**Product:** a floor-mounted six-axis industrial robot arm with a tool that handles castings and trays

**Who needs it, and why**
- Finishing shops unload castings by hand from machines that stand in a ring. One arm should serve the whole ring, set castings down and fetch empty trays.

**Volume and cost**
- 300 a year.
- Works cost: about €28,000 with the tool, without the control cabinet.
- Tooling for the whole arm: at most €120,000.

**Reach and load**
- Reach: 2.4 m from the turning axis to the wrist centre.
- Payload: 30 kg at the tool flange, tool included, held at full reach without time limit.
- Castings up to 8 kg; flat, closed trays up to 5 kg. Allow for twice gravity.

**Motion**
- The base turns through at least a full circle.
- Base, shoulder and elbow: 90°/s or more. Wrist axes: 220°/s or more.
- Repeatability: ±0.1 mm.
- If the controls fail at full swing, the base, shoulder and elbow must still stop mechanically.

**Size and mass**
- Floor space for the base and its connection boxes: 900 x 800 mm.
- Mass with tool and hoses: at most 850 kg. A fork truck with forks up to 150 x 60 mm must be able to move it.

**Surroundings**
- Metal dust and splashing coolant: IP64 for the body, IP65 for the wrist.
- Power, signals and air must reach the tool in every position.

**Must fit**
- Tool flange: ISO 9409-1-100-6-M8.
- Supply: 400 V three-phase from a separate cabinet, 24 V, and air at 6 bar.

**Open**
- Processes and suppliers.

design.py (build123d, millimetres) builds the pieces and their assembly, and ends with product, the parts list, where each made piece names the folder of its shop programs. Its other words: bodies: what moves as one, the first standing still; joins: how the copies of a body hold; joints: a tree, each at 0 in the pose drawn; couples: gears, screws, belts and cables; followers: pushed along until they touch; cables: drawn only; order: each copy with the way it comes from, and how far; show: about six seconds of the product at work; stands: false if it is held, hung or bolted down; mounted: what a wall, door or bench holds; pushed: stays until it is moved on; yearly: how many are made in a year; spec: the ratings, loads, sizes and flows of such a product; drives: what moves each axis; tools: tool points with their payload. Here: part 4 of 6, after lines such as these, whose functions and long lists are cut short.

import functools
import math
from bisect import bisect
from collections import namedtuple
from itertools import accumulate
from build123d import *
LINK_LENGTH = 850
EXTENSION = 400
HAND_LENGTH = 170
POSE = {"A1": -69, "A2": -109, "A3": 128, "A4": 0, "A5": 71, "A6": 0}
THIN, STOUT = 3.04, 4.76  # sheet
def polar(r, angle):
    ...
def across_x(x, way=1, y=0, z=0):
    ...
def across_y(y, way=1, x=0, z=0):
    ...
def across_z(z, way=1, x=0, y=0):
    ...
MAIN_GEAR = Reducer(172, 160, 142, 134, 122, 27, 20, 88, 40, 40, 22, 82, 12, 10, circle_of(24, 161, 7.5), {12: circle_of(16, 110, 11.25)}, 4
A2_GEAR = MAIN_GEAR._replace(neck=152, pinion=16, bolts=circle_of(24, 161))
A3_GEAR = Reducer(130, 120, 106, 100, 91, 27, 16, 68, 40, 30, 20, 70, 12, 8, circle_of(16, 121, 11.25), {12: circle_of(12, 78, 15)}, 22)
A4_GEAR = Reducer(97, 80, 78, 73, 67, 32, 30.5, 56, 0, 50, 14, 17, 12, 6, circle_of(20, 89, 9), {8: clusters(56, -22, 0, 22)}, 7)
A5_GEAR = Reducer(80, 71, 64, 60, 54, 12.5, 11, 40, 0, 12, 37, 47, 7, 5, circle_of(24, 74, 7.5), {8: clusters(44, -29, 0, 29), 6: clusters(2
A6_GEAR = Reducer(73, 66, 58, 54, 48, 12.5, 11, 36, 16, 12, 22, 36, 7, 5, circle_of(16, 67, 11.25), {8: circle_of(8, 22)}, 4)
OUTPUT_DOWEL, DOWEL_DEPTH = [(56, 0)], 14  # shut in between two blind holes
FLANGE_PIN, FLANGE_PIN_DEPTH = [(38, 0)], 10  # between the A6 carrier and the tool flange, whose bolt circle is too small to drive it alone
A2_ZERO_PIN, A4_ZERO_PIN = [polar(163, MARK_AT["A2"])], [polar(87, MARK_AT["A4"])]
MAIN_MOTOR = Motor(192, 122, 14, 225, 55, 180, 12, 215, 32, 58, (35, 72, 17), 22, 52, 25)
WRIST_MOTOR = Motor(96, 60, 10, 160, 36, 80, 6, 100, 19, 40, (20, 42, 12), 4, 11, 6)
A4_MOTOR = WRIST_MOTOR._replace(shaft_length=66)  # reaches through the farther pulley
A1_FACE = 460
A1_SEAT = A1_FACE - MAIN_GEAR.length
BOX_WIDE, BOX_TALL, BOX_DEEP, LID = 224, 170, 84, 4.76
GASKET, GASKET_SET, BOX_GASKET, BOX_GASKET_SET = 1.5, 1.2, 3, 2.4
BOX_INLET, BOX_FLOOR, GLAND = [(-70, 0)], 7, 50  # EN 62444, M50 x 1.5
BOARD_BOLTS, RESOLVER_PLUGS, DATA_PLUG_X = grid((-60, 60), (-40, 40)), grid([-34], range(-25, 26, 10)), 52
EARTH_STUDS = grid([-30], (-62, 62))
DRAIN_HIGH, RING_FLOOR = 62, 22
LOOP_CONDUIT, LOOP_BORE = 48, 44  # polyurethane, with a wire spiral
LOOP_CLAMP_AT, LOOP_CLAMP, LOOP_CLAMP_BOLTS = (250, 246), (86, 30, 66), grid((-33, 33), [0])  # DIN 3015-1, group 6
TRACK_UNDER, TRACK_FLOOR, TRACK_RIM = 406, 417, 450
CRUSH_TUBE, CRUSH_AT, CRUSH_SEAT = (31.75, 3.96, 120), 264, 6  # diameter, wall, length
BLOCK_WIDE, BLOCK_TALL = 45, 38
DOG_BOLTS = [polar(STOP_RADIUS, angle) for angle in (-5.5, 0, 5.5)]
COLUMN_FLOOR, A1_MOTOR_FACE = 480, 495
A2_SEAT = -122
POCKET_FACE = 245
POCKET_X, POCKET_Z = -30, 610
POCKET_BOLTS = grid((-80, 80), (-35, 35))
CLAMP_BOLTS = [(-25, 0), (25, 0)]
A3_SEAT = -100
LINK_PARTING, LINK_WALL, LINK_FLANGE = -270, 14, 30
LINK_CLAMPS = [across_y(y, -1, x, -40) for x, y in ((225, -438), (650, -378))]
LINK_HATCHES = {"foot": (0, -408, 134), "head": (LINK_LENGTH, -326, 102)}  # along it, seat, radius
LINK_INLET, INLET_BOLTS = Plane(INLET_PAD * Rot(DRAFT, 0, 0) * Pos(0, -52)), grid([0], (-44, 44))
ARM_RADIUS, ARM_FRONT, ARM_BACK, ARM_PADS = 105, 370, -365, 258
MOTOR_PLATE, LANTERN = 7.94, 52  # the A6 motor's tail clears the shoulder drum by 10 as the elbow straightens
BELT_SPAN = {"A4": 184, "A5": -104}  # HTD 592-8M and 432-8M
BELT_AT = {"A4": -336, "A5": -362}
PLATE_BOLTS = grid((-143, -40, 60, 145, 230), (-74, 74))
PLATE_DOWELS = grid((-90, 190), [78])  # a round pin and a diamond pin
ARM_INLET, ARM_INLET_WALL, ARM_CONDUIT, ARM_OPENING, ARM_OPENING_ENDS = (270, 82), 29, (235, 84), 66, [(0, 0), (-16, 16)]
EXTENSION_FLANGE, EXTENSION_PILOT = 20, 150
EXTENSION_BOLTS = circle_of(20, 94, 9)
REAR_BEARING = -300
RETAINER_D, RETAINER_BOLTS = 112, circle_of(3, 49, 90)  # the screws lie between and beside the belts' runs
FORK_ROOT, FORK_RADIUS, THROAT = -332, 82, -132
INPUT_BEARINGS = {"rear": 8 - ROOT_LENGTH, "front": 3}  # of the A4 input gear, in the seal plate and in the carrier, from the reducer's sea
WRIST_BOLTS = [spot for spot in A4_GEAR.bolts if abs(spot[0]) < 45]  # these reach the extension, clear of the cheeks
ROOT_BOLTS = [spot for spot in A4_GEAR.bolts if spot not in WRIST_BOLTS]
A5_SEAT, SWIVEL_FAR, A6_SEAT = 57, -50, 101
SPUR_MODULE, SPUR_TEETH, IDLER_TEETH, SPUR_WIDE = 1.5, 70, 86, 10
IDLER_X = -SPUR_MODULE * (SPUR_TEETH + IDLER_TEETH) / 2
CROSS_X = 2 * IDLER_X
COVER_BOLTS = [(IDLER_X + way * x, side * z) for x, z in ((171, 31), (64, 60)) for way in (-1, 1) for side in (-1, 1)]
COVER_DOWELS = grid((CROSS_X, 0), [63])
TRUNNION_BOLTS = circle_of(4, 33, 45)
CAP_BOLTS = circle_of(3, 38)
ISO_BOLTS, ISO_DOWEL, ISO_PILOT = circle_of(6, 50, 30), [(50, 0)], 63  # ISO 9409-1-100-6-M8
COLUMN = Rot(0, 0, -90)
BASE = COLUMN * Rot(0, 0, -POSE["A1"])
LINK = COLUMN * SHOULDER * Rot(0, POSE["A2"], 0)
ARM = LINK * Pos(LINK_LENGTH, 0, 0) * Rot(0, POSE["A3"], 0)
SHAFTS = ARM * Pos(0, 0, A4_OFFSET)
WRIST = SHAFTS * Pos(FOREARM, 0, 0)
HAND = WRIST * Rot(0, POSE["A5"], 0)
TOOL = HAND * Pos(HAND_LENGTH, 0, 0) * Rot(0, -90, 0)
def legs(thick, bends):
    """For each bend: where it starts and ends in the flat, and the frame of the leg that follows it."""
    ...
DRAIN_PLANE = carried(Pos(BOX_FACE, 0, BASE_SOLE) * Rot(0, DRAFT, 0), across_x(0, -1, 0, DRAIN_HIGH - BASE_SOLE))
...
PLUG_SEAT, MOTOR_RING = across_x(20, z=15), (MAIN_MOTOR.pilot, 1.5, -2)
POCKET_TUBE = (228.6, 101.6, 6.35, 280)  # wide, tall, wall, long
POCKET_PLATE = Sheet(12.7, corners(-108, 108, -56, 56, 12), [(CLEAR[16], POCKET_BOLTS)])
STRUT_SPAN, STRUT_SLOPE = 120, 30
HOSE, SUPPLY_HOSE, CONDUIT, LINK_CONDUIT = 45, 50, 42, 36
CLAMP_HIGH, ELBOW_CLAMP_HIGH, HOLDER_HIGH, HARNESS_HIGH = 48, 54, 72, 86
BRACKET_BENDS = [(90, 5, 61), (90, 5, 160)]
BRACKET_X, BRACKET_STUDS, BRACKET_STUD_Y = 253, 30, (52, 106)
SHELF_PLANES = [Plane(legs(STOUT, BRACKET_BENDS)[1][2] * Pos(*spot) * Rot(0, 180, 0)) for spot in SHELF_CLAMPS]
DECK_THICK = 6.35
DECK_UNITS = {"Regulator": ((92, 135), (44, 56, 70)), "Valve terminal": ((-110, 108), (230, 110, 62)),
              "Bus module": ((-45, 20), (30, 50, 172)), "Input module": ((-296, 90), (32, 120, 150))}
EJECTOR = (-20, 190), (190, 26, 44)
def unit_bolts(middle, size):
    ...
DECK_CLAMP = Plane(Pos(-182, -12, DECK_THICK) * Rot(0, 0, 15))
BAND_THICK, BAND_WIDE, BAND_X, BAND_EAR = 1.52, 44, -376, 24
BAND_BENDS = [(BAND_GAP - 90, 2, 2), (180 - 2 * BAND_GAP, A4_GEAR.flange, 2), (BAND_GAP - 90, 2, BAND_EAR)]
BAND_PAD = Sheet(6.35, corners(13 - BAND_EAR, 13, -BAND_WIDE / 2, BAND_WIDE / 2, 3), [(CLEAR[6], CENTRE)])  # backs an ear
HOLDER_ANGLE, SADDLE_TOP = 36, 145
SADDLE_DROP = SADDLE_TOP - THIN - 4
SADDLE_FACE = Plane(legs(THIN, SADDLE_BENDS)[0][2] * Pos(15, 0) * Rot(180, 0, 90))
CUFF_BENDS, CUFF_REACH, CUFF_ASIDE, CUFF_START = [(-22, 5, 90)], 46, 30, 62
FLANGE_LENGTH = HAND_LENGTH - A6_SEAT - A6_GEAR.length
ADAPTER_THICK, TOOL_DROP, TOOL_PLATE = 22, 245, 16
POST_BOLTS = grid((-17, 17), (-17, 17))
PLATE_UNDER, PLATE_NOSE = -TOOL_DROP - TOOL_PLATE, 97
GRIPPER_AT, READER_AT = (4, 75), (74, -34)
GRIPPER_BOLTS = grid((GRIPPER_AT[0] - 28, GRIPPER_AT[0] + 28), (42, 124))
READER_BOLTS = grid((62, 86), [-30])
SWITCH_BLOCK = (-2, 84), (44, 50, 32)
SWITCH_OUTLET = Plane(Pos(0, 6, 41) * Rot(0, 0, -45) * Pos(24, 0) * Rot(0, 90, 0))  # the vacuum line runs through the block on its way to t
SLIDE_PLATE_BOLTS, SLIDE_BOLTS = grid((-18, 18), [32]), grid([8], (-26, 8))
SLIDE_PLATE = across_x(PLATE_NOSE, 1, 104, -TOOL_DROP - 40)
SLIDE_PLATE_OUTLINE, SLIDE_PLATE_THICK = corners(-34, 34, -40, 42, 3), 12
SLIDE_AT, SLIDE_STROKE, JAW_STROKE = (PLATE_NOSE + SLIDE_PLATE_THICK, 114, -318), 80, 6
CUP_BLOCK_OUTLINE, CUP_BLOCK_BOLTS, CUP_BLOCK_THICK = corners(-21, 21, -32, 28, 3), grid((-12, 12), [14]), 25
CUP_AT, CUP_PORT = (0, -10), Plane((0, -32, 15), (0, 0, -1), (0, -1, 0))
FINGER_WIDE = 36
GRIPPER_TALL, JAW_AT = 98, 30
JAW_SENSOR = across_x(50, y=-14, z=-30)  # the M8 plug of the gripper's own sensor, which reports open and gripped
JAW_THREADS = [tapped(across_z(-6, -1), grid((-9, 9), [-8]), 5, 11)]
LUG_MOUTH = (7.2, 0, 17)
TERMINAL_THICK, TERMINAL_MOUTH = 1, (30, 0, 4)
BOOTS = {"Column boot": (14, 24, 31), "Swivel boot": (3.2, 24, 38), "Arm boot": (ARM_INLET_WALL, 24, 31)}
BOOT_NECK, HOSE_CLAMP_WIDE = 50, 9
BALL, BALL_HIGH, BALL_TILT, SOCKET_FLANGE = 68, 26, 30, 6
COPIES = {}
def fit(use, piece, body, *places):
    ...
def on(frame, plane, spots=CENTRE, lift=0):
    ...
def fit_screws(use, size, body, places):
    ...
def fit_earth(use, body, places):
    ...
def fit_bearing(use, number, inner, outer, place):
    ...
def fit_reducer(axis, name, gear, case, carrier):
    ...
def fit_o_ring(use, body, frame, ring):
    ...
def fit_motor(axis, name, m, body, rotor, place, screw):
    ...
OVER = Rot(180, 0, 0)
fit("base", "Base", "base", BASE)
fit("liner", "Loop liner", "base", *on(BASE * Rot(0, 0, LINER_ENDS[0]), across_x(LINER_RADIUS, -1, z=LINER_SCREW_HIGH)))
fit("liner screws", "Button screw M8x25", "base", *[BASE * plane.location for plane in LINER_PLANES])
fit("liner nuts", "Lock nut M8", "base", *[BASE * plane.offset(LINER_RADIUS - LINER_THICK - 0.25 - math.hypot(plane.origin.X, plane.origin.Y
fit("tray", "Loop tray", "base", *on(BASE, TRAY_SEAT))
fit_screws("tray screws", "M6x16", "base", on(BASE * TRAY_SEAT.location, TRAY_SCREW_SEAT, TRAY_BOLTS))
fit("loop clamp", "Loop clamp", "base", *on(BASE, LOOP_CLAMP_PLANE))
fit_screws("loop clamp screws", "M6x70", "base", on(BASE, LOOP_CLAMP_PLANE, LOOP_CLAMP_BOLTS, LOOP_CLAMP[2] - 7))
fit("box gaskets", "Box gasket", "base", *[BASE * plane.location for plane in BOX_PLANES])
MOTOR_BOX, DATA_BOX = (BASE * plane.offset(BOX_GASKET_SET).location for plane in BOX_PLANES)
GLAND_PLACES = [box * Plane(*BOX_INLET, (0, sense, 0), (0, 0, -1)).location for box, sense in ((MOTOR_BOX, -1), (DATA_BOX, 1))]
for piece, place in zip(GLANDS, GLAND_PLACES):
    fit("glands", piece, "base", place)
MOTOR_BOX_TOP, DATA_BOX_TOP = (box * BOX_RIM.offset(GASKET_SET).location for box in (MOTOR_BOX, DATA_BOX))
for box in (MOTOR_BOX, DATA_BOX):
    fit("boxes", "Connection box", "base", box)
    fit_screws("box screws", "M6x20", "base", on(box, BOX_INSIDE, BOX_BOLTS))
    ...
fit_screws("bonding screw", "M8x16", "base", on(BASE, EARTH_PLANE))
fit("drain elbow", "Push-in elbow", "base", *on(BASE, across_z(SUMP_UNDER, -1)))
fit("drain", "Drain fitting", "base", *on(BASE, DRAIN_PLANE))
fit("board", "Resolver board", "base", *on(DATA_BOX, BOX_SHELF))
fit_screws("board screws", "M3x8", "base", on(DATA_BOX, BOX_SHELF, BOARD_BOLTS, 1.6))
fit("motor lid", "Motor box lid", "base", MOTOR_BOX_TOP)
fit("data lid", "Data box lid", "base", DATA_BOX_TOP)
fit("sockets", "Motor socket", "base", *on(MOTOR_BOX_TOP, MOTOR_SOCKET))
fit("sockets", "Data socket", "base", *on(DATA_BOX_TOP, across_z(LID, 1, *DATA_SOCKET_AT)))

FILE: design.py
fit_screws("socket screws", "M4x10", "base", on(MOTOR_BOX_TOP, MOTOR_SOCKET, MOTOR_SOCKET_BOLTS, 4) + on(DATA_BOX_TOP, across_z(LID, 1, *DATA_SOCKET_AT), DATA_SOCKET_BOLTS, 4))
fit("bulkheads", "Bulkhead fitting", "base", *on(MOTOR_BOX_TOP, across_z(LID), BULKHEADS))
fit("bulkhead nuts", "Bulkhead nut", "base", *on(MOTOR_BOX_TOP, across_z(-5), BULKHEADS))

# ---- A1 to A3
MOTORS = {"A1": COLUMN * A1_MOTOR.location, "A2": COLUMN * A2_MOTOR.location * Rot(0, 0, 180), "A3": ARM * A3_MOTOR.location}
fit_reducer("A1", "Main", MAIN_GEAR, ("base", BASE * Pos(0, 0, A1_SEAT)), ("column", COLUMN * Pos(0, 0, A1_SEAT)))
fit_reducer("A2", "A2", A2_GEAR, ("column", COLUMN * A2_CASE.location), ("link arm", LINK * across_y(A2_SEAT, -1).location))
fit_reducer("A3", "A3", A3_GEAR, ("arm", ARM * A3_CASE.location), ("link arm", LINK * across_y(A3_SEAT, -1, LINK_LENGTH).location))
for axis, name, body in (("A1", "Main", "column"), ("A2", "A2", "column"), ("A3", "A3", "arm")):
    fit_motor(axis, "Main", MAIN_MOTOR, body, f"{axis} rotor", MOTORS[axis], "M12x30")
    fit(f"{axis} motor", "Main motor O-ring", body, MOTORS[axis] * Pos(0, 0, MOTOR_RING[2]))
    fit(f"{axis} input", f"{name} input gear", f"{axis} rotor", MOTORS[axis])
    fit_screws(f"{axis} input screw", "M8x110", f"{axis} rotor", on(MOTORS[axis], across_z(-148, -1)))
fit("column", "Column", "column", COLUMN)
fit("link arm", "Link arm", "link arm", LINK)
fit("arm housing", "Arm housing", "arm", ARM)
fit_screws("A1 case screws", "M10x40", "base", on(BASE, across_z(A1_SEAT), MAIN_GEAR.bolts, MAIN_GEAR.flange_length))
fit_screws("A2 case screws", "M10x40", "column", on(COLUMN, A2_CASE, A2_GEAR.bolts, A2_GEAR.flange_length))
fit_screws("A3 case screws", "M8x35", "arm", on(ARM, A3_CASE, A3_GEAR.bolts, A3_GEAR.flange_length))
fit_screws("A1 output screws", "M12x45", "column", on(COLUMN, A1_MOTOR, MAIN_GEAR.output[12], -13))
fit("A1 dowel", "Dowel 12x28", "column", *on(COLUMN, across_z(A1_FACE - DOWEL_DEPTH), OUTPUT_DOWEL))
for axis, (face, gear) in zip(("A2", "A3"), LINK_ENDS):
    fit(f"{axis} output screws", "Washer screw M12x50", "link arm", *on(LINK, face.offset(-LINK_FLANGE).reverse(), gear.output[12]))
    fit(f"{axis} dowel", "Dowel 12x28", "link arm", *on(LINK, face.reverse(), OUTPUT_DOWEL, -DOWEL_DEPTH))
for name, (x, y, r) in LINK_HATCHES.items():
    fit("hatches", f"{name.title()} hatch", "link arm", *on(LINK, across_y(y, -1, x)))
    fit_screws("hatch screws", "M6x12", "link arm", on(LINK, across_y(y, -1, x), hatch_bolts(r), THIN))
for k in (0, 1):
    fit(f"A2 buffer {k}", "Stop buffer", "column", *on(COLUMN, A2_BUFFERS[k]))
    fit(f"A3 buffer {k}", "Stop buffer", "arm", *on(ARM, A3_BUFFERS[k]))
SLIDER = BASE * Rot(0, 0, 180) * Pos(0, 0, TRACK_FLOOR + BLOCK_TALL / 2)
fit("stop blocks", "Stop block", "A1 stop", SLIDER, SLIDER * OVER)
fit("crush tube", "Crush tube", "A1 stop", *on(SLIDER, TUBE_SEAT, lift=-CRUSH_SEAT))
fit("stop dog", "Stop dog", "column", COLUMN)
fit_screws("dog screws", "M8x40", "column", on(COLUMN, DOG_SCREW_SEAT, DOG_BOLTS))
LOOP_ELBOW = COLUMN * Pos(*HARNESS_HOLE, ELBOW_SEAT) * Rot(0, 0, 190)  # its socket passes inside the stop's track as the column is lowered
fit("loop elbow", "Loop elbow", "column", LOOP_ELBOW)
fit("elbow nut", "Gland nut", "column", COLUMN * Pos(*HARNESS_HOLE, COLUMN_FLOOR))
fit("rating plate", "Rating plate", "column", *on(COLUMN, RATING_PLATE_AT))
fit_screws("lug screw", "M5x8", "link arm", on(LINK, LUG_SCREW))
fit_screws("nose screw", "M5x8", "column", on(COLUMN, NOSE_SCREW))

# ---- Fork pockets
STRUT_RISE = STRUT_SPAN * math.tan(math.radians(STRUT_SLOPE))
for side, sense in (("near", 1), ("far", -1)):
    foot = COLUMN * Pos(POCKET_X, 0, POCKET_Z + 14) * Rot(0, 0, 90 - 90 * sense) * Pos(0, POCKET_FACE + POCKET_PLATE.thick)
    fit(f"{side} pocket plate", "Pocket plate", "column", *on(COLUMN, POCKET_PLANES[sense]))
    fit(f"{side} pocket strut", "Pocket strut", "column", foot * Pos(0, STRUT_SPAN / 2, STRUT_RISE / 2) * Rot(0, 0, 90) * Rot(0, -STRUT_SLOPE, 0))
    fit(f"{side} pocket", "Fork pocket", "column", foot * Pos(0, STRUT_SPAN + POCKET_TUBE[0] / 2, STRUT_RISE + 4))
    fit(f"{side} pocket washers", "Washer M16", "column", *on(COLUMN, POCKET_PLANES[sense], POCKET_BOLTS, POCKET_PLATE.thick))
    fit(f"{side} pocket bolts", "Bolt M16x35", "column", *on(COLUMN, POCKET_PLANES[sense], POCKET_BOLTS, POCKET_PLATE.thick + 3))

# ---- Wrist motors, belts and shafts
ALONG = SHAFTS * across_x(0).location
TAIL = ARM * ARM_TAIL.location
MOTORS |= {**{axis: TAIL * Pos(span, 0, 2 * MOTOR_PLATE) for axis, span in BELT_SPAN.items()}, "A6": TAIL * Pos(0, 0, MOTOR_PLATE + LANTERN)}
fit("motor plate", "Motor plate", "arm", TAIL)
fit("plate dowels", "Dowel 8x20", "arm", *on(ARM, ARM_TAIL, PLATE_DOWELS[:1], -12))
fit("plate dowels", "Diamond pin 8x20", "arm", *[place * OVER for place in on(ARM, ARM_TAIL, PLATE_DOWELS[1:], 8)])
fit_screws("motor plate screws", "M6x20", "arm", on(ARM, ARM_TAIL, PLATE_BOLTS, MOTOR_PLATE))
fit("lantern", "Motor lantern", "arm", TAIL * Pos(0, 0, MOTOR_PLATE))
fit("lantern plug", "Set screw M8x10", "arm", *on(TAIL * Pos(0, 0, MOTOR_PLATE), COUPLING_PORT, lift=-2))
fit_motor("A4", "A4", A4_MOTOR, "arm", "A4 rotor", MOTORS["A4"], "M6x16")
fit_motor("A5", "Wrist", WRIST_MOTOR, "arm", "A5 rotor", MOTORS["A5"], "M6x16")
fit_motor("A6", "Wrist", WRIST_MOTOR, "arm", "A6 shaft", MOTORS["A6"], "M6x70")
fit("coupling", "A6 coupling", "A6 shaft", ALONG * Pos(0, 0, A6_SHAFT.start - 28))
for axis in ("A4", "A5"):
    motor_slide, pulley = TAIL * Pos(BELT_SPAN[axis], 0, MOTOR_PLATE), ALONG * Pos(BELT_SPAN[axis], 0, BELT_AT[axis])
    fit("motor slides", "Motor slide", "arm", motor_slide)
    fit("motor slide screws", "Washer screw M6x16", "arm", *on(motor_slide, across_z(MOTOR_PLATE), MOTOR_SLIDE_BOLTS))
    fit(f"{axis} motor pulley", f"{axis} motor pulley", f"{axis} rotor", pulley)
    fit(f"{axis} set screw", "Set screw M6x12", f"{axis} rotor", *on(pulley, pulley_thread(PULLEY_HUB[axis])[0].plane, lift=-0.5))
    fit(f"{axis} shaft pulley", f"{axis} shaft pulley", f"{axis} shaft", ALONG * Pos(0, 0, BELT_AT[axis]))
    fit(f"{axis} belt", f"{axis} belt", "arm", ALONG * Pos(0, 0, BELT_AT[axis]))


def fit_key(use, body, frame, key):
    fit(use, "Key {}x{}x{}".format(*KEY[key[0]][:2], key[2]), body, frame * key_place(*key))


def fit_ring(use, body, frame, d, z):
    fit(use, f"Retaining ring {d}", body, frame * Pos(0, 0, z))


for axis, shaft in (("A4", A4_SHAFT), ("A5", A5_SHAFT), ("A6", A6_SHAFT)):
    fit(f"{axis} shaft", f"{axis} shaft", f"{axis} shaft", ALONG)
    for end, key in zip(("front", "rear"), shaft.keys[::-1]):
        fit_key(f"{axis} {end} key", f"{axis} shaft", ALONG, key)
STEADIES = {"A5 steady": ("Outer steady", "6706", OUTER_RINGS, "A5 shaft", "A4 shaft", ALONG * Pos(0, 0, STEADY_AT)),
            "A6 steady": ("Inner steady", "6702", INNER_RINGS, "A6 shaft", "A5 shaft", ALONG * Pos(0, 0, STEADY_AT)),
            "A6 rear steady": ("Inner steady", "6702", INNER_RINGS, "A6 shaft", "A5 shaft", ALONG * Pos(0, 0, A6_BEARING) * OVER)}
for use, (piece, number, rings, shaft, tube, place) in STEADIES.items():
    fit(use, piece, tube, place)
    fit_bearing(f"{use} bearing", number, shaft, tube, place)
    for ring in rings:
        fit_o_ring(f"{use} rings", tube, place, ring)
fit("journal", "A4 journal", "A4 shaft", ALONG)
fit_key("A4 rear key", "A4 shaft", ALONG, JOURNAL_KEY)
fit_bearing("A4 shaft bearing", "6010", "A4 shaft", "arm", ALONG * Pos(0, 0, REAR_BEARING))
fit_ring("A4 rear ring", "A4 shaft", ALONG, 50, REAR_BEARING - RING[50][1])
fit("retainer", "Bearing retainer", "arm", *on(ARM, REAR_SEAT))
fit_screws("retainer screws", "M5x16", "arm", on(ARM, REAR_SEAT, RETAINER_BOLTS, STOUT))
fit("A5 rear ring", "Bore ring 42", "A4 shaft", ALONG * Pos(0, 0, A5_BEARING - BORE_RING[42][1]))
fit_bearing("A5 shaft bearing", "6806", "A5 shaft", "A4 shaft", ALONG * Pos(0, 0, A5_BEARING))

# ---- Extension and A4
EXTENSION_AT, ROOT_AT = ALONG * Pos(0, 0, ARM_FRONT), ALONG * Pos(0, 0, ARM_FRONT + EXTENSION)
A4_AT = ROOT_AT * ROOT_FACE.location
fit("extension", "Arm extension", "arm", EXTENSION_AT)
fit_screws("extension screws", "M8x35", "arm", on(EXTENSION_AT, across_z(EXTENSION_FLANGE), EXTENSION_BOLTS))
fit("root", "Wrist root", "arm", ROOT_AT)
fit("seal plate", "Seal plate", "arm", ROOT_AT)
fit_o_ring("seal plate ring", "arm", ROOT_AT, SEAL_PLATE_RING)
fit("shaft seal", "Shaft seal", "arm", ROOT_AT * Pos(0, 0, -2))
fit_reducer("A4", "A4", A4_GEAR, ("arm", A4_AT), ("fork", A4_AT))
fit("A4 reducer", "A4 input gear", "A4 shaft", A4_AT)
for (end, z), body in zip(INPUT_BEARINGS.items(), ("arm", "fork")):
    fit_bearing(f"{end} input bearing", "6812", "A4 shaft", body, A4_AT * Pos(0, 0, z))
fit("A5 shaft seal", "A5 shaft seal", "A4 shaft", A4_AT * Pos(0, 0, A5_SEAL_AT))
fit_screws("A4 case screws", "M6x20", "arm", on(A4_AT, across_z(A4_GEAR.flange_length - 6.5), ROOT_BOLTS))
fit_screws("wrist screws", "M6x120", "arm", on(A4_AT, across_z(A4_GEAR.flange_length - 6.5), WRIST_BOLTS))
fit_screws("A4 output screws", "M8x70", "fork", on(A4_AT, across_z(stack(A4_GEAR)[0], -1), A4_GEAR.output[8]))

# ---- Fork
PINIONS = WRIST * across_x(CROSS_X, -1).location
CROSS, PIVOT, IDLERS = (WRIST * across_y(0, -1, x).location for x in (CROSS_X, 0, IDLER_X))
fit("fork", "Wrist fork", "fork", WRIST)
fit("cartridge", "Pinion cartridge", "fork", PINIONS)
fit("A5 pinion sleeve", "A5 pinion sleeve", "A5 shaft", PINIONS)
fit("A6 pinion shaft", "A6 pinion shaft", "A6 shaft", PINIONS)
fit("A6 shaft seal", "Small shaft seal", "A5 shaft", PINIONS * Pos(0, 0, A6_SEAL_AT) * OVER)
for end, large, small, number in (("front", 56, 36, "6802"), ("rear", 88, 65, "6802 sealed")):
    fit_bearing(f"{end} sleeve bearing", "6907", "A5 shaft", "fork", PINIONS * Pos(0, 0, large))
    fit_bearing(f"{end} pinion bearing", number, "A6 shaft", "A5 shaft", PINIONS * Pos(0, 0, small))
for axis, key, ring in (("A5", A5_PINION_KEY, 32.5), ("A6", A6_PINION_KEY, 19)):
    fit_key(f"{axis} pinion key", f"{axis} shaft", PINIONS, key)
    fit(f"{axis} pinion", f"{axis} bevel pinion", f"{axis} shaft", PINIONS)
    fit_ring(f"{axis} pinion ring", f"{axis} shaft", PINIONS, key[0], ring)
fit("A5 wheel", "A5 bevel wheel", "A5 cross", CROSS * OVER)
fit("cap", "Bearing cap", "fork", CROSS * OVER)
fit_o_ring("cap ring", "fork", CROSS * OVER, CAP_RING)
fit_bearing("cap bearing", "6001", "A5 cross", "fork", CROSS * OVER * Pos(0, 0, CAP.start))
fit_screws("cap screws", "M4x12", "fork", on(WRIST, CAP_PLANE, CAP_BOLTS, 3))
for at, frame in (("cross", CROSS), ("pivot", PIVOT)):
    inner, outer = f"A5 {at}", f"A6 {at}"
    fit(f"{at} trunnion", "Trunnion", "fork", frame)
    fit_o_ring(f"{at} trunnion ring", "fork", frame, TRUNNION_RING)
    fit_screws(f"{at} trunnion screws", "M4x12", "fork", on(frame, across_z(90), TRUNNION_BOLTS))
    fit(f"{at} sleeve", "Gear sleeve", outer, frame)
    fit(f"{at} sleeve seal", "Small shaft seal", outer, frame * Pos(0, 0, SLEEVE.inside[0][1]))
    fit(f"{at} shaft", "Cross shaft", inner, frame)
    for end, bearing, ring, sleeve_key, shaft_key in zip(("inner", "outer"), (33, 81), (18.8, 106), SLEEVE_KEYS, CROSS_KEYS):
        fit_bearing(f"{at} {end} bearing", "6905", outer, "fork", frame * Pos(0, 0, bearing))
        fit_ring(f"{at} {end} ring", outer, frame, 25, ring)
        fit_key(f"{at} sleeve keys", outer, frame, sleeve_key)
        fit_key(f"{at} {end} shaft key", inner, frame, shaft_key)
    fit(f"{at} wheel", "A6 bevel wheel", outer, frame)
    fit(f"{at} shim", "Shim", outer, frame * Pos(0, 0, 90))
    fit("A6 spurs", "A6 spur gear", outer, frame)
    fit("A5 spurs", "A5 spur gear", inner, frame)
    fit("spur shims", "Small shim", inner, frame * Pos(0, 0, 120))
    fit_bearing(f"{at} cover bearing", "6801", inner, "fork", frame * Pos(0, 0, 121))
fit("idler pin", "Idler pin", "fork", IDLERS)
for axis, place in (("A6", Pos(0, 0, 96)), ("A5", Pos(0, 0, 120) * OVER)):
    fit(f"{axis} idler", "Idler gear", f"{axis} idler", IDLERS * place * Rot(0, 0, 180 / IDLER_TEETH))
    fit_bearing(f"{axis} idler bearing", "6904", "fork", f"{axis} idler", IDLERS * place * Pos(0, 0, 1))
fit("cover", "Gear cover", "fork", *on(WRIST, CHEEK_SEAM))
fit("cover dowels", "Dowel 5x12", "fork", *on(WRIST, CHEEK_SEAM, COVER_DOWELS, -7))
fit_screws("cover screws", "M5x25", "fork", on(WRIST, CHEEK_SEAM, COVER_BOLTS, COVER_THICK - 11))
fit("centre pin", "Centre pin", "fork", PIVOT * OVER)
fit_o_ring("pin ring", "fork", PIVOT * OVER, PIN_RING)
fit_bearing("pin bearing", "6801", "A5 pivot", "fork", PIVOT * OVER * Pos(0, 0, CENTRE_PIN.start))
fit("input shim", "Small shim", "A5 pivot", PIVOT * OVER * Pos(0, 0, CENTRE_PIN.start - 1))
fit("A5 buffers", "Small buffer", "fork", *on(WRIST, across_x(THROAT), A5_BUFFERS))
fit_screws("A5 output screws", "M8x30", "fork", on(WRIST, CHEEK_RECESS, A5_GEAR.output[8]))
fit("A5 output screws", "Cheek screw M6x30", "fork", *on(WRIST, CHEEK_RECESS, A5_GEAR.output[6]))

# ---- Swivel housing and A6
SPINDLE = HAND * across_x(0).location * Rot(0, 0, (180 - POSE["A5"]) % (360 / A6_MITRE[1]))
fit("swivel", "Swivel housing", "swivel", HAND)
fit_bearing("support bearing", "6811", "fork", "swivel", PIVOT * Pos(0, 0, TRUNNION.start))
fit("swivel seal", "Swivel seal", "swivel", *on(HAND, SWIVEL_SIDE.reverse()))
fit_reducer("A5", "A5", A5_GEAR, ("swivel", HAND * A5_CASE.location), ("fork", WRIST * A5_CASE.location))
fit("A5 input", "A5 input gear", "A5 pivot", PIVOT)
fit_screws("A5 case screws", "M5x50", "swivel", on(HAND, A5_CASE, A5_GEAR.bolts, A5_GEAR.flange_length))
fit_reducer("A6", "A6", A6_GEAR, ("swivel", HAND * A6_CASE.location), ("flange", TOOL * across_z(HAND_LENGTH - A6_SEAT, -1).location))
fit("A6 reducer", "A6 input gear", "A6 input", SPINDLE)
fit_screws("A6 case screws", "M5x35", "swivel", on(HAND, A6_CASE, A6_GEAR.bolts, A6_GEAR.flange_length))
fit_bearing("spindle bearing", "3202", "A6 input", "swivel", SPINDLE * Pos(0, 0, 48))
fit("spindle bearing ring", "Bore ring 35", "swivel", SPINDLE * Pos(0, 0, 64))
fit("spindle spacer", "Pinion spacer", "A6 input", SPINDLE)
fit_key("spindle key", "A6 input", SPINDLE, A6_PINION_KEY)
fit("spindle pinion", "A6 bevel pinion", "A6 input", SPINDLE)
fit_ring("spindle ring", "A6 input", SPINDLE, 15, 19)
fit("flange", "Tool flange", "flange", TOOL)
fit("flange pin", "Diamond pin 8x20", "flange", *on(TOOL, across_z(FLANGE_LENGTH, -1), FLANGE_PIN, -FLANGE_PIN_DEPTH))
fit_screws("flange screws", "M8x30", "flange", on(TOOL, across_z(15, -1), A6_GEAR.output[8]))

# ---- Zero marks: A1 has a gauge cartridge over a cone, A2 and A4 a pin beside a notch, A3, A5 and A6 a pair of notches
fit("column gauge", "Gauge cartridge", "column", *on(COLUMN, COLUMN_GAUGE))
fit("A2 zero pin", "Zero pin", "column", *on(COLUMN, A2_CASE, A2_ZERO_PIN, A2_GEAR.flange_length))
fit("A4 zero pin", "Dowel 6x16", "arm", *on(A4_AT, across_z(A4_GEAR.flange_length - 8), A4_ZERO_PIN))

# ---- Plugs and sleeves
fit("A1 vent", "Small oil plug", "column", *on(COLUMN, A1_VENT))
fit("column oil plugs", "Oil plug", "column", *on(COLUMN, A2_MOTOR, A2_OIL))
fit("arm oil plugs", "Small oil plug", "arm", *on(ARM, A3_MOTOR, A3_OIL))
fit("root oil plugs", "Oil plug", "arm", *[ROOT_AT * plane.location for plane in ROOT_PLUGS])
fit("filler plate", "Filler plate", "arm", *on(ROOT_AT, ROOT_FILLER))
fit_screws("filler screws", "M5x16", "arm", on(ROOT_AT, ROOT_FILLER, FILLER_BOLTS, STOUT))
fit("filler cap", "Filler cap", "arm", *on(ROOT_AT, ROOT_FILLER, lift=STOUT))
for piece, planes in (("Oil plug", FORK_PLUGS), ("Small oil plug", CHEEK_PLUGS)):
    fit("fork oil plugs", piece, "fork", *[WRIST * plane.location for plane in planes])
fit("swivel oil plugs", "Oil plug", "swivel", *[HAND * plane.location for plane in SWIVEL_PLUGS])
fit("breather", "Breather", "arm", *on(ARM, ARM_BREATHER))
fit("column sleeves", "Grommet", "column", *on(COLUMN, across_y(178, 1, *A2_LEAD_HOLE)), *on(COLUMN, SUPPLY_HOLE))
fit("column sleeves", "Column boot", "column", COLUMN * CONDUIT_HOLE.location * Rot(0, 0, 180))
BALL_AT = LINK * LINK_INLET.offset(BALL_HIGH).location * Rot(0, BALL_TILT, 0)
fit("ball fitting", "Ball socket", "link arm", *on(LINK, LINK_INLET))
fit("ball fitting", "Conduit ball", "conduit ball", BALL_AT)
fit_screws("ball fitting screws", "M5x16", "link arm", on(LINK, LINK_INLET, INLET_BOLTS, SOCKET_FLANGE))
fit("swivel boot", "Swivel boot", "link arm", *on(LINK, across_y(LINK_HATCHES["head"][1] - THIN, -1, LINK_LENGTH)))
fit("arm sleeves", "Arm boot", "arm", *on(ARM, across_y(-ARM_RADIUS, -1, *ARM_INLET)))
fit("arm sleeves", "Arm grommet", "arm", *on(ARM, ARM_FLANK))
fit("arm sleeves", "Window plug", "arm", *on(ARM, BELT_WINDOW))
fit("arm sleeves", "Far window plug", "arm", *on(ARM, FAR_WINDOW))
fit("arm sleeves", "Vent plug", "arm", *[place for cut in ARM_VENTS[:2] for place in on(ARM, cut.plane, cut.spots)])
CLAMPED_BOOTS = [(boot, BOOTS[piece][1]) for piece in ("Column boot", "Arm boot") for boot in COPIES[piece]]
for boot, high in CLAMPED_BOOTS:
    fit("boot clamps", "Hose clamp", boot.body, boot.place * Pos(0, 0, high - HOSE_CLAMP_WIDE - 2))
fit("tie mount", "Tie mount", "arm", *on(ARM, TIE_MOUNT))

# ---- Earth leads bridge A1, A2 and A3
fit_earth("column", "column", [place * Rot(0, 0, 90) for place in on(COLUMN, A1_MOTOR, COLUMN_STUDS)])
fit_earth("link", "link arm", on(LINK, FOOT_INSIDE, LINK_STUDS))
fit_earth("arm", "arm", on(ARM, ARM_STUD))

# ---- Dress pack
BRACKET_AT, DECK_TOP = ARM * Pos(BRACKET_X, 0, ARM_PADS), ARM * Pos(0, 0, ARM_PADS + DECK_THICK)

BAND_LEGS = legs(BAND_THICK, BAND_BENDS)
BAND_HALVES = [WRIST * Pos(BAND_X, 0, 0) * Rot(turn, 0, 0) * Rot(0, 0, 90) * (BAND_LEGS[0][2] * Pos(2, 0, A4_GEAR.flange + BAND_THICK)).inverse() for turn in (18, 198)]
SADDLE_AT = WRIST * across_x(BAND_X - 22).location * Rot(0, 0, HOLDER_ANGLE) * Pos(SADDLE_DROP, 0, 0)
CLAMPS = {"column": ("Conduit clamp", "column", on(COLUMN, COLUMN_CLAMP)), "link": ("Conduit clamp", "link arm", [LINK * p.location for p in LINK_CLAMPS]),
          "plate": ("Conduit clamp", "column", on(COLUMN, PLATE_CLAMP)), "deck": ("Conduit clamp", "arm", on(ARM * Pos(0, 0, ARM_PADS), DECK_CLAMP)),
          "elbow": ("Elbow clamp", "arm", [BRACKET_AT * p.location for p in SHELF_PLANES]), "wrist": ("Hose holder", "arm", on(SADDLE_AT, SADDLE_FACE)),
          "harness": ("Harness holder", "link arm", on(LINK, HARNESS_HOLDER))}
for use, (piece, body, places) in CLAMPS.items():
    fit(f"{use} clamps", piece, body, *places)
    sheet = {"elbow": STOUT, "wrist": THIN}.get(use)
    fit_screws(f"{use} clamp screws", "M5x20" if sheet else "M5x16", body, [place * Pos(*spot, 8) for place in places for spot in CLAMP_BOLTS])
    if sheet:
        fit(f"{use} clamp nuts", "Lock nut M5", body, *[place * Pos(*spot, -sheet) * OVER for place in places for spot in CLAMP_BOLTS])
fit("bracket", "Hose bracket", "arm", BRACKET_AT)
fit_screws("bracket screws", "M8x16", "arm", on(ARM, across_z(ARM_PADS + STOUT), BRACKET_BOLTS))
STUD_PLACES = [BRACKET_AT * frame * Pos(BRACKET_STUDS - end, y) * OVER for _, end, frame in legs(STOUT, BRACKET_BENDS)[:1] for y in BRACKET_STUD_Y]  # for earth leads
TERMINAL_AT = STUD_PLACES[1] * Rot(0, 0, 200)
fit("bracket terminal", "Ring terminal", "arm", TERMINAL_AT)
fit_screws("bracket studs", "M6x16", "arm", [STUD_PLACES[0], STUD_PLACES[1] * Pos(0, 0, TERMINAL_THICK)])
fit("bracket nuts", "Lock nut M6", "arm", *[place * Pos(0, 0, -STOUT) * OVER for place in STUD_PLACES])
fit("deck", "Valve deck", "arm", ARM * Pos(0, 0, ARM_PADS))
fit_screws("deck screws", "M8x20", "arm", on(DECK_TOP, Plane.XY, DECK_BOLTS))
for piece, (middle, size) in DECK_UNITS.items():
    fit("deck units", piece, "arm", DECK_TOP * Pos(*middle))
    fit_screws("deck unit screws", "M5x12", "arm", on(DECK_TOP, across_z(6), unit_bolts(middle, size)))
EJECTOR_AT = ARM * Pos(*EJECTOR[0], ARM_PADS) * OVER
fit("ejector", "Ejector", "arm", EJECTOR_AT)
fit_screws("ejector screws", "M5x12", "arm", on(EJECTOR_AT, across_z(6), unit_bolts((0, 0), EJECTOR[1])))
fit("holder saddle", "Holder saddle", "arm", SADDLE_AT)
for use, half in zip(("band", "far band"), BAND_HALVES):
    ears = [*on(half, Plane((-13, 0, 0), (1, 0, 0), (0, 0, -1))), half * BAND_LEGS[2][2] * Pos(13, 0) * Rot(0, 180, 0)]
    fit(use, "Holder band", "arm", half)
    fit("band pads", "Band pad", "arm", *ears)
    fit_screws("band screws", "M6x30", "arm", [ears[0] * Pos(0, 0, BAND_PAD.thick)])
    fit("band nuts", "Lock nut M6", "arm", ears[1] * Pos(0, 0, BAND_PAD.thick))
CUFF_HOLDER_AT = TOOL * Pos(CUFF_START, 0, -ADAPTER_THICK - STOUT)
CUFF = CUFF_HOLDER_AT * legs(STOUT, CUFF_BENDS)[0][2] * Pos(CUFF_REACH, CUFF_ASIDE)
fit("cuff holder", "Cuff holder", "flange", CUFF_HOLDER_AT)
fit("cuff", "Hose cuff", "flange", CUFF)
fit("cuff nut", "Cuff nut", "flange", CUFF)

# ---- Tool
GRIPPER, SLIDE = TOOL * Pos(*GRIPPER_AT, PLATE_UNDER), TOOL * Pos(SLIDE_AT)
CUP_BLOCK = SLIDE * Pos(21, 0, -12 - CUP_BLOCK_THICK)
SWITCH_AT = TOOL * Pos(*SWITCH_BLOCK[0], -TOOL_DROP)
fit("tool dowel", "Dowel 8x20", "flange", *on(TOOL, across_z(10, -1), ISO_DOWEL))
fit("adapter", "Tool adapter", "flange", TOOL)
fit("adapter screws", "Tool screw M8x35", "flange", *[TOOL * Pos(x, y, -ADAPTER_THICK - STOUT * (x > 1)) * OVER for x, y in ISO_BOLTS])
fit("post", "Tool post", "flange", TOOL)
fit_screws("post top screws", "M6x30", "flange", on(TOOL, across_z(-7), POST_BOLTS))
fit("tool plate", "Tool plate", "flange", TOOL)
fit("post screws", "Tool screw M6x20", "flange", *on(TOOL, across_z(PLATE_UNDER + 7, -1), POST_BOLTS))
fit("gripper screws", "Tool screw M6x20", "flange", *on(TOOL, across_z(-TOOL_DROP - 7), GRIPPER_BOLTS + READER_BOLTS))
fit("gripper", "Gripper", "flange", GRIPPER)
for side, turn in (("near", 0), ("far", 180)):
    jaw = GRIPPER * Rot(0, 0, turn) * Pos(0, JAW_AT, -GRIPPER_TALL)
    fit("gripper", "Gripper jaw", f"{side} jaw", jaw)
    fit("fingers", "Finger", f"{side} jaw", jaw * Plane((FINGER_WIDE / 2, 0, -6), (0, -1, 0), (-1, 0, 0)).location)
    fit_screws("finger screws", "M5x20", f"{side} jaw", on(jaw, JAW_THREADS[0].plane, JAW_THREADS[0].spots, 12))
fit("reader", "Code reader", "flange", TOOL * Pos(*READER_AT, PLATE_UNDER))
fit("switch block", "Switch block", "flange", SWITCH_AT)
fit("switch block", "Vacuum switch", "flange", SWITCH_AT)
fit_screws("switch block screws", "M5x12", "flange", on(TOOL, across_z(6 - TOOL_DROP), unit_bolts(*SWITCH_BLOCK)))
fit("slide plate", "Slide plate", "flange", *on(TOOL, SLIDE_PLATE))
fit("slide plate screws", "Tool screw M6x20", "flange", *on(TOOL, SLIDE_PLATE, SLIDE_PLATE_BOLTS, SLIDE_PLATE_THICK - 7))
fit("slide screws", "Tool screw M6x20", "flange", *[place * OVER for place in on(TOOL, SLIDE_PLATE, SLIDE_BOLTS)])
fit("slide", "Cup slide", "flange", SLIDE)
fit("slide", "Slide carriage", "cup", SLIDE)
fit("cup block", "Cup block", "cup", CUP_BLOCK)
fit_screws("cup block screws", "M5x25", "cup", [place * OVER for place in on(CUP_BLOCK, across_z(8), CUP_BLOCK_BOLTS)])
fit("cup", "Cup mount", "cup", CUP_BLOCK * Pos(*CUP_AT))
fit("cup", "Suction cup", "cup", CUP_BLOCK * Pos(*CUP_AT))
ELBOW_AT = CUP_BLOCK * CUP_PORT.location
fit("vacuum elbow", "Push-in elbow", "cup", ELBOW_AT)


def placed(piece, shape):
    return [copy.place * shape for copy in COPIES[piece]]


def used(*uses):
    return [copy for use in uses for copies in COPIES.values() for copy in copies if copy.use == use]


def names(*uses):
    return [copy.name for copy in used(*uses)]


def point(frame, *xyz):
    return tuple((frame * Pos(*xyz)).position)


def way(frame, *xyz):
    return tuple(Vector(point(frame, *xyz)) - frame.position)


# ======== Cables and hoses. A station is a body, a point and, where it is given, the cable's direction.

ORANGE, BLACK, STEEL, PLASTIC, RUBBER = "#e8620f paint", "black paint", "steel", "black plastic", "black rubber"
UP, DOWN = (0, 0, 1), (0, 0, -1)
FRAMES = {"base": BASE, "column": COLUMN, "link arm": LINK, "arm": ARM, "fork": WRIST, "swivel": WRIST, "flange": TOOL}


def via(body, *spots):
    """Points (x, y, z) in the body's frame, or (x, y, z, direction)."""
    return [port(body, FRAMES[body], spot[:3], *spot[3:])[0] for spot in spots]


def port(body, frame, spot, heading=None):
    return [(body, Vector(point(frame, *spot)), heading and Vector(way(frame, *heading)).normalized())]


def arcs(body, frame, start, heading, *spots):
    """A chain of tangent arcs through the spots."""
    out = port(body, frame, start, heading)
    for spot in spots:
        arc = Edge.make_tangent_arc(start, heading, spot)
        count = math.ceil(math.degrees(arc.length / arc.radius) / 23)
        out += [port(body, frame, arc @ (k / count), arc % (k / count))[0] for k in range(1, count + 1)]
        start, heading = spot, arc % 1
    return out


def swerve(frame, start, end):
    """Inside a connection box, between two ends that both point along its Z."""
    return arcs("base", frame, start, UP, (Vector(start) + Vector(end)) / 2, end)


def back(run):
    return [(body, here, heading and -heading) for body, here, heading in run[::-1]]


def faired(stations):
    """Each station without a direction takes that of the arc through its neighbours."""
    out = []
    for k, (body, here, heading) in enumerate(stations):
        before, after = here - stations[max(k - 1, 0)][1], stations[min(k + 1, len(stations) - 1)][1] - here
        free = before * (after.length ** 2 or 1) + after * (before.length ** 2 or 1)
        out.append((body, here, free.normalized() if heading is None else heading))
    return out


def strand(spine, r, angle):
    """One cable of a bundle, r from the middle of it."""
    out, side = [], Vector(0, 0, 1)
    for body, here, heading in spine:
        if out and (axis := out[-1][2].cross(heading)).length > 1e-6:
            side = side.rotate(Axis((0, 0, 0), axis), out[-1][2].get_angle(heading))
        side = (side - heading * side.dot(heading)).normalized()
        u, v = polar(r, angle)
        out.append((body, here + side * u + heading.cross(side) * v, heading))
    return out


def cable(d, finish, *runs):
    return {"d": d, "finish": finish, "through": [[body, tuple(here), tuple(heading)] for body, here, heading in faired([s for run in runs for s in run])]}


def clamped(use, k, high, sense):
    _, body, places = CLAMPS[use]
    return port(body, places[k], (0, 0, high), (sense, 0, 0))


def plugged(axis, k):
    return port("column" if axis in ("A1", "A2") else "arm", used(f"{axis} plugs")[k].place, (0, 0, 62), (0, 0, -1))


# From each gland to the clamp of the loop, which rolls round the pedestal as A1 turns and bends no tighter than R 144
LEAD_INS = [faired(port("base", gland, (0, 0, -GLAND_THREAD), UP) + arcs("base", gland, (0, 0, GLAND_LONG), UP, (-26, 42, GLAND_LONG + 50)) + via("base", spot))
            for gland, spot in zip(GLAND_PLACES, ((-214, -116, 80), (-200, -158, 90)))]
A1_LOOP = ([port("base", BASE * LOOP_CLAMP_PLANE.location, (0, y, LOOP_CLAMP[2] / 2), (0, 1, 0))[0] for y in (-20, 16)]
           + via("base", (37, -254, 50), (120, -226, 47), (172, -190, 58), (215, -148, 88), (248, -102, 158), (245, -84, 247), (204, -103, 332), (152, -139, 375),
                 (99, -175, 391), (10, -216, 387), (-127, -213, 375), (-216, -150, 375), (-255, -62, 376), (-249, 26, 377), (-225, 78, 378))
           + [port("column", LOOP_ELBOW, (0, ELBOW_BEND + y, -ELBOW_DROP), (0, -1, 0))[0] for y in (ELBOW_SOCKET, 4)])
A1_SPINE = faired(A1_LOOP + arcs("column", LOOP_ELBOW, (0, ELBOW_BEND, -ELBOW_DROP), (0, -1, 0), (0, 0, ELBOW_BEND - ELBOW_DROP)) + port("column", LOOP_ELBOW, (0, 0, GLAND_THREAD), UP))
COLUMN_RUN = via("column", (-184, -38, 555), (-150, -83, 575), (-140, -151, 542)) + port("column", COLUMN * CONDUIT_HOLE.location, (0, 0, -12), UP)
# 1080 of conduit lie between the column's boot and the ball, so it bends no tighter than R 126 over the whole of A2's range
A2_LOOP = (port("column", COLUMN * CONDUIT_HOLE.location, (0, 0, 4), UP)
           + arcs("column", COLUMN, CONDUIT_HOLE.offset(BOOTS["Column boot"][1]).origin, CONDUIT_HOLE.z_dir, (-272, -341, 486), (-205, -457, 421), (-95, -480, 405))
           + back(port("link arm", BALL_AT, (0, 0, 1), UP) + arcs("link arm", BALL_AT, (0, 0, BALL / 2), UP, (82, 0, 158))))
FOOT_RUN = port("link arm", LINK * LINK_INLET.location, (-7, 0, 0), DOWN)
LINK_RUN = ([port("link arm", CLAMPS["harness"][2][0], (x, 0, HARNESS_HIGH), (1, 0, 0))[0] for x in (-20, 16)] + via("link arm", (200, -300, 0), (520, -240, 0))
            + arcs("link arm", LINK, (LINK_LENGTH - 114, -222, 0), (1, 0, 0), (LINK_LENGTH, -336, 0)))
A3_LOOP = (LINK_RUN[-1:] + arcs("arm", ARM, (0, -354, 0), (0, -1, 0), (ARM_INLET[0], -354, ARM_INLET[1])) + via("arm", (ARM_INLET[0], -ARM_RADIUS - 4, ARM_INLET[1], (0, 1, 0))))
# One length of conduit leads from the boot's inner socket under the A4 tube and out to the tie mount
SLEEVE_TIE = Plane((191, 163, 107), z_dir=(-8, 5, 4))
ARM_SLEEVE = via("arm", *[(ARM_INLET[0], y - ARM_RADIUS, ARM_INLET[1], (0, 1, 0)) for y in (11, ARM_INLET_WALL + 3)], (268, 11, 73), (255, 66, 74), (ARM_CONDUIT[0] - 3, 122, ARM_CONDUIT[1] + 1),
                 (*SLEEVE_TIE.origin, SLEEVE_TIE.z_dir), (125, 183, 132), (39, 174, 147), (-60, 162, 140))
ARM_SPINE = faired(COLUMN_RUN + A2_LOOP + FOOT_RUN + LINK_RUN + A3_LOOP[1:] + ARM_SLEEVE)
SUPPLY_RUN = (port("column", COLUMN * PLATE_CLAMP.location, (-30, 0, CLAMP_HIGH), (1, 0, 0)) + clamped("plate", 0, CLAMP_HIGH, 1)
              + via("column", *[(*polar(r, angle), 516) for r, angle in ((309, 166), (308, 142), (312, 112), (316, 80))], (215, 262, 510), (332, 158, 512), (398, 10, 530))
              + port("column", COLUMN * COLUMN_CLAMP.location, (28, 0, CLAMP_HIGH), (-1, 0, 0)) + clamped("column", 0, CLAMP_HIGH, -1)
              + via("column", (455, -306, 501), (461, -339, 506), (447, -453, 623))
              + via("link arm", (-101, -466, -49), (70, -487, -69)) + clamped("link", 0, CLAMP_HIGH, 1) + clamped("link", 1, CLAMP_HIGH, 1)
              + via("link arm", (777, -443, -3)) + via("arm", (-169, -440, -19), (-301, -360, 59), (-362, -262, 171), (-348, -154, 267), (-282, -58, 308)) + clamped("deck", 0, CLAMP_HIGH, 1)
              + port("arm", CLAMPS["deck"][2][0], (24, 0, CLAMP_HIGH), (1, 0, 0)))
SUPPLY_SPINE = faired(via("column", (-169, -36, 556), (-157, -73, 564)) + port("column", COLUMN * SUPPLY_HOLE.location, (0, 0, -10), UP) + via("column", (-273, -151, 533)) + SUPPLY_RUN)
TOOL_RUN = faired(via("arm", (100, -14, 392, (1, 0, 0))) + clamped("elbow", 1, ELBOW_CLAMP_HIGH, 1) + clamped("elbow", 0, ELBOW_CLAMP_HIGH, 1)
                  + via("arm", (342, 7, 344), (456, 63, 243), (560, 143, 128), (723, 222, 116), (818, 215, 184)) + clamped("wrist", 0, HOLDER_HIGH, -1)
                  + via("fork", (-343, 43, 221), (-275, -45, 294), (-155, -159, 325)) + via("swivel", (-42, -205, 270), (41, -181, 182), (101, -118, 121))
                  + port("flange", CUFF, (0, 0, 62), (0, 0, -1)) + port("flange", CUFF, (0, 0, -8), (0, 0, -1)))

# Each motor's power and signal cable: its place in the bundle that goes on up the arm, and the way from its bundle's end to the plug
MOTOR_CABLES = {
    "A1": [(None, [(-184, 17, 573), (-205, 10, 687), (-199, 102, 754), (-173, 142, 700)]), (None, [(-200, 30, 600), (-190, 100, 700), (-150, 126, 740)])],
    "A2": [(None, [(-149, 100, 560), (-20, 136, 559), (96, 111, 621), (123, 166, 648, (0, 1, 0)), (122, 233, 717), (136, 209, 859), (186, 200, 938)]),
           (None, [(-150, 116, 536), (-20, 152, 548), (108, 120, 612), (132, 166, 653, (0, 1, 0)), (134, 226, 716), (128, 278, 820), (180, 286, 920)])],
    "A3": [((0, 0), [(-140, 184, 84), (-186, 197, -16)]), ((10.6, 0), [(-136, 220, 96), (-176, 280, -6)])],
    "A4": [((10.6, 48), [(-150, 160, 90), (-250, 130, 36), (-362, 84, 36)]), ((10.6, 96), [(-150, 150, 80), (-250, 118, 34), (-410, 72, 32)])],
    "A5": [((10.6, 144), [(-160, 146, 64), (-260, 100, 30), (-368, 24, 34)]), ((10.6, 192), [(-160, 140, 52), (-260, 90, 22), (-416, 22, 30)])],
    "A6": [((10.6, 240), [(-150, 176, 96), (-250, 150, 36), (-400, 128, 34)]), ((10.6, 288), [(-150, 190, 100), (-250, 162, 36), (-399, 140, 24), (-480, 116, 38)])],
}
EARTH_STRAND, LINK_FROM = strand(ARM_SPINE, 10.6, 324), len(COLUMN_RUN + A2_LOOP + FOOT_RUN)
LID_HIGH = BOX_DEEP + GASKET_SET + LID


def gland_hole(k, line):
    """Where a line enters its gland, in the box's frame."""
    return Vector(point((MOTOR_BOX, DATA_BOX)[k].inverse() * GLAND_PLACES[k], *polar(*line[1:]), -GLAND_THREAD))


def across_a1(k, line):
    return strand(LEAD_INS[k], *line[1:]) + strand(A1_SPINE, *line[1:])

def motor_cable(n, axis, k):
    line, (place, tail) = (POWER_LINES, SIGNAL_LINES)[k][n], MOTOR_CABLES[axis][k]
    hole = gland_hole(k, line)
    if k:
        plug = BOX_SHELF.from_local_coords((*RESOLVER_PLUGS[n], 7))
        start = arcs("base", DATA_BOX, plug, UP, (hole.X, hole.Y, plug.Z))
    else:
        start = port("base", MOTOR_BOX, (max(hole.X, MOTOR_SOCKET_AT[0] - 9), 1.8 * hole.Y, LID_HIGH - 18), DOWN)
    return cable(line[0], RUBBER, start, across_a1(k, line), strand(ARM_SPINE, *place) + via("arm", *tail) if place else via("column", *tail), plugged(axis, k))


def supply_line(line, finish, k, place, *tail):
    return cable(line[0], finish, back(swerve(MOTOR_BOX, gland_hole(0, line), (*BULKHEADS[k], LID_HIGH - 14))[1:]), across_a1(0, line), strand(SUPPLY_SPINE, *place), via("arm", *tail))


def lug(use, k=0):
    """The start of an earth lead."""
    copy = used(f"{use} earth lugs")[k]
    return port(copy.body, copy.place, LUG_MOUTH, UP)


def tool_line(d, finish, place, head, tail):
    return cable(d, finish, via("arm", *head), strand(TOOL_RUN, *place), tail)


def tie(body, frame, hose):
    """A cable tie round a conduit that runs along Z."""
    return cable(4, GREY, *[port(body, frame, (*polar(hose / 2 + 1, a), 0), (*polar(1, a + 90), 0)) for a in range(0, 361, 45)])


VIOLET, BLUE, TEAL, GREY, YELLOW = (f"{colour} plastic" for colour in ("#8a4f86", "#1478d2", "#1f5058", "light grey", "yellow"))
VALVE_TOP, BUS_TOP = (ARM_PADS + DECK_THICK + z for z in (130, 190))
CABLES = [
    *[motor_cable(n, axis, k) for n, axis in enumerate(MOTOR_CABLES) for k in (0, 1)],
    cable(LOOP_CONDUIT, PLASTIC, A1_LOOP), cable(LINK_CONDUIT, PLASTIC, LINK_RUN), *[cable(CONDUIT, PLASTIC, run) for run in (A2_LOOP, A3_LOOP, ARM_SLEEVE)],
    cable(8, GREY, port("base", DATA_BOX_TOP, (*DATA_SOCKET_AT, -7), DOWN), port("base", DATA_BOX * BOX_SHELF.location, (DATA_PLUG_X, 0, 7), DOWN)),
    cable(SUPPLY_HOSE, PLASTIC, SUPPLY_SPINE[-len(SUPPLY_RUN):]),
    cable(HOSE, PLASTIC, TOOL_RUN),
    supply_line(AIR_LINE, BLUE, 0, (4.2, 200), (-90, -20, 316), (20, -30, 300), (80, 40, 304), (92, 107, 304, (0, 1, 0))),
    supply_line(BUS_LINE, VIOLET, 1, (6.2, 20), (-96, -24, 350), (0, -84, 460), (-4, -64, 526), (-36, -14, 520), (-45, 4, BUS_TOP, DOWN)),
    cable(10, RUBBER, via("arm", (70, 135, 304, (-1, 0, 0)), (5, 135, 304, (-1, 0, 0)))),  # regulator to valves
    cable(6, GREY, via("arm", (-45, 36, BUS_TOP, UP), (-80, 62, 500), (-170, 80, 450), (-209, 90, 384, DOWN))),
    *[cable(5, GREY, via("arm", (-296, 172, z, (0, 1, 0)), (-280, 215, z + 30), (-240, 190, z + 56), (-209, y, 384, DOWN))) for y, z in ((120, 390), (145, 368))],
    cable(8, TEAL, via("arm", (-160, 176, 294, (0, 1, 0)), (-130, 250, 284), (-50, 266, 250), (0, 212, 232, (0, -1, 0)))),  # valve to ejector
    tool_line(8, VIOLET, (14, 0), [(-45, 20, BUS_TOP, UP), (-20, 14, 557), (30, -22, 551), (45, -24, 450)],
              via("flange", (95, 65, -105), (84, 98, -150), (50, 100, -172), (14, 96, -174, (-1, 0, 0)))),
    tool_line(12, BLUE, (0, 0), [(40, 212, 232, (0, 1, 0)), (82, 261, 233), (144, 229, 238), (155, 161, 249), (138, 92, 290), (53, 46, 345), (52, 13, 377)],
              via("flange", (92, 46, -110), (84, 62, -180), (58, 72, -218), (21, 72, -224, (-1, 0, 0)))),
    *[tool_line(8, finish, (14, angle), [(x, 134, VALVE_TOP, UP), (x + 34, 118, 428), (40, 50, 414 + angle / 30)], via("flange", *tail)) for finish, angle, x, tail in (
        (RUBBER, 60, -180, [(83, 39, -121), (75, 119, -192), (93, 153, -258), (87, 130, -286), (54, 111, -291, (-1, 0, 0))]),  # jaws
        (TEAL, 120, -140, [(90, 30, -120), (108, 20, -230), (92, 30, -286), (54, 39, -291, (-1, 0, 0))]),
        (RUBBER, 180, -100, [(105, 61, -98), (124, 108, -156, DOWN)]),  # slide
        (TEAL, 240, -60, [(99, 79, -99), (124, 128, -168, DOWN)]))],
    tool_line(6, GREY, (14, 300), [(-296, 172, 346, (0, 1, 0)), (-329, 221, 354), (-292, 204, 424), (-104, 120, 440), (27, 60, 432)],
              via("flange", (70, 78, -73), (70, 139, -51), (50, 170, -80), (44, 90, -161), (70, -45, -209), (74, -101, -257), (74, -72, -290, (0, 1, 0)))),  # reader
    tool_line(4, GREY, (18, 330), [(-296, 172, 324, (0, 1, 0)), (-340, 230, 338), (-300, 216, 432), (-104, 128, 450), (25, 38, 460)],
              via("flange", (98, 68, -132), (110, 48, -228), (92, 56, -282)) + port("flange", GRIPPER * JAW_SENSOR.location, (0, 0, 0), DOWN)),  # jaw sensor
    cable(12, BLUE, port("flange", SWITCH_AT * SWITCH_OUTLET.location, (0, 0, 0), UP),  # on to the cup, with a loop for the slide's stroke
          via("flange", (48, 42, -180), (62, 18, -128), (82, -26, -98), (106, -76, -116), (120, -88, -174), (122, -32, -231), (126, 42, -262)), port("cup", ELBOW_AT, (-40, 0, 11), (1, 0, 0))),
    cable(12, GREY, via("base", (-40, 0, SUMP_UNDER - 11, (-1, 0, 0)), (-104, 0, 250), (-116, 0, 130), (-184, 0, DRAIN_HIGH, (-1, 0, 0))),
          port("base", BASE * DRAIN_PLANE.location, (0, 0, -34), UP)),  # fills and drains A1
    # Earth, 4 mm2: from each socket to its box, and on from stud to stud across A1, A2 and A3
    cable(4, YELLOW, swerve(MOTOR_BOX, point(Pos(*EARTH_STUDS[1], BOX_FLOOR), *LUG_MOUTH), (MOTOR_SOCKET_AT[0], 50, LID_HIGH - 18))),
    cable(4, YELLOW, lug("box", 2), port("base", DATA_BOX, (24, -40, 54)), port("base", DATA_BOX, (DATA_SOCKET_AT[0], -7, LID_HIGH - 12), UP)),
    cable(4, YELLOW, lug("box"), port("base", MOTOR_BOX, (-42, -39, 52)), across_a1(0, EARTH_LINE), via("column", (-160, 24, 556)), back(lug("column"))),
    cable(4, YELLOW, lug("column", 1), EARTH_STRAND[1:LINK_FROM], via("link arm", (-40, -304, -66)), back(lug("link"))),
    cable(4, YELLOW, lug("link", 1), via("link arm", (-40, -304, 70), (-104, -320, 40)), EARTH_STRAND[LINK_FROM:], via("arm", (-90, 160, 124)), back(lug("arm"))),
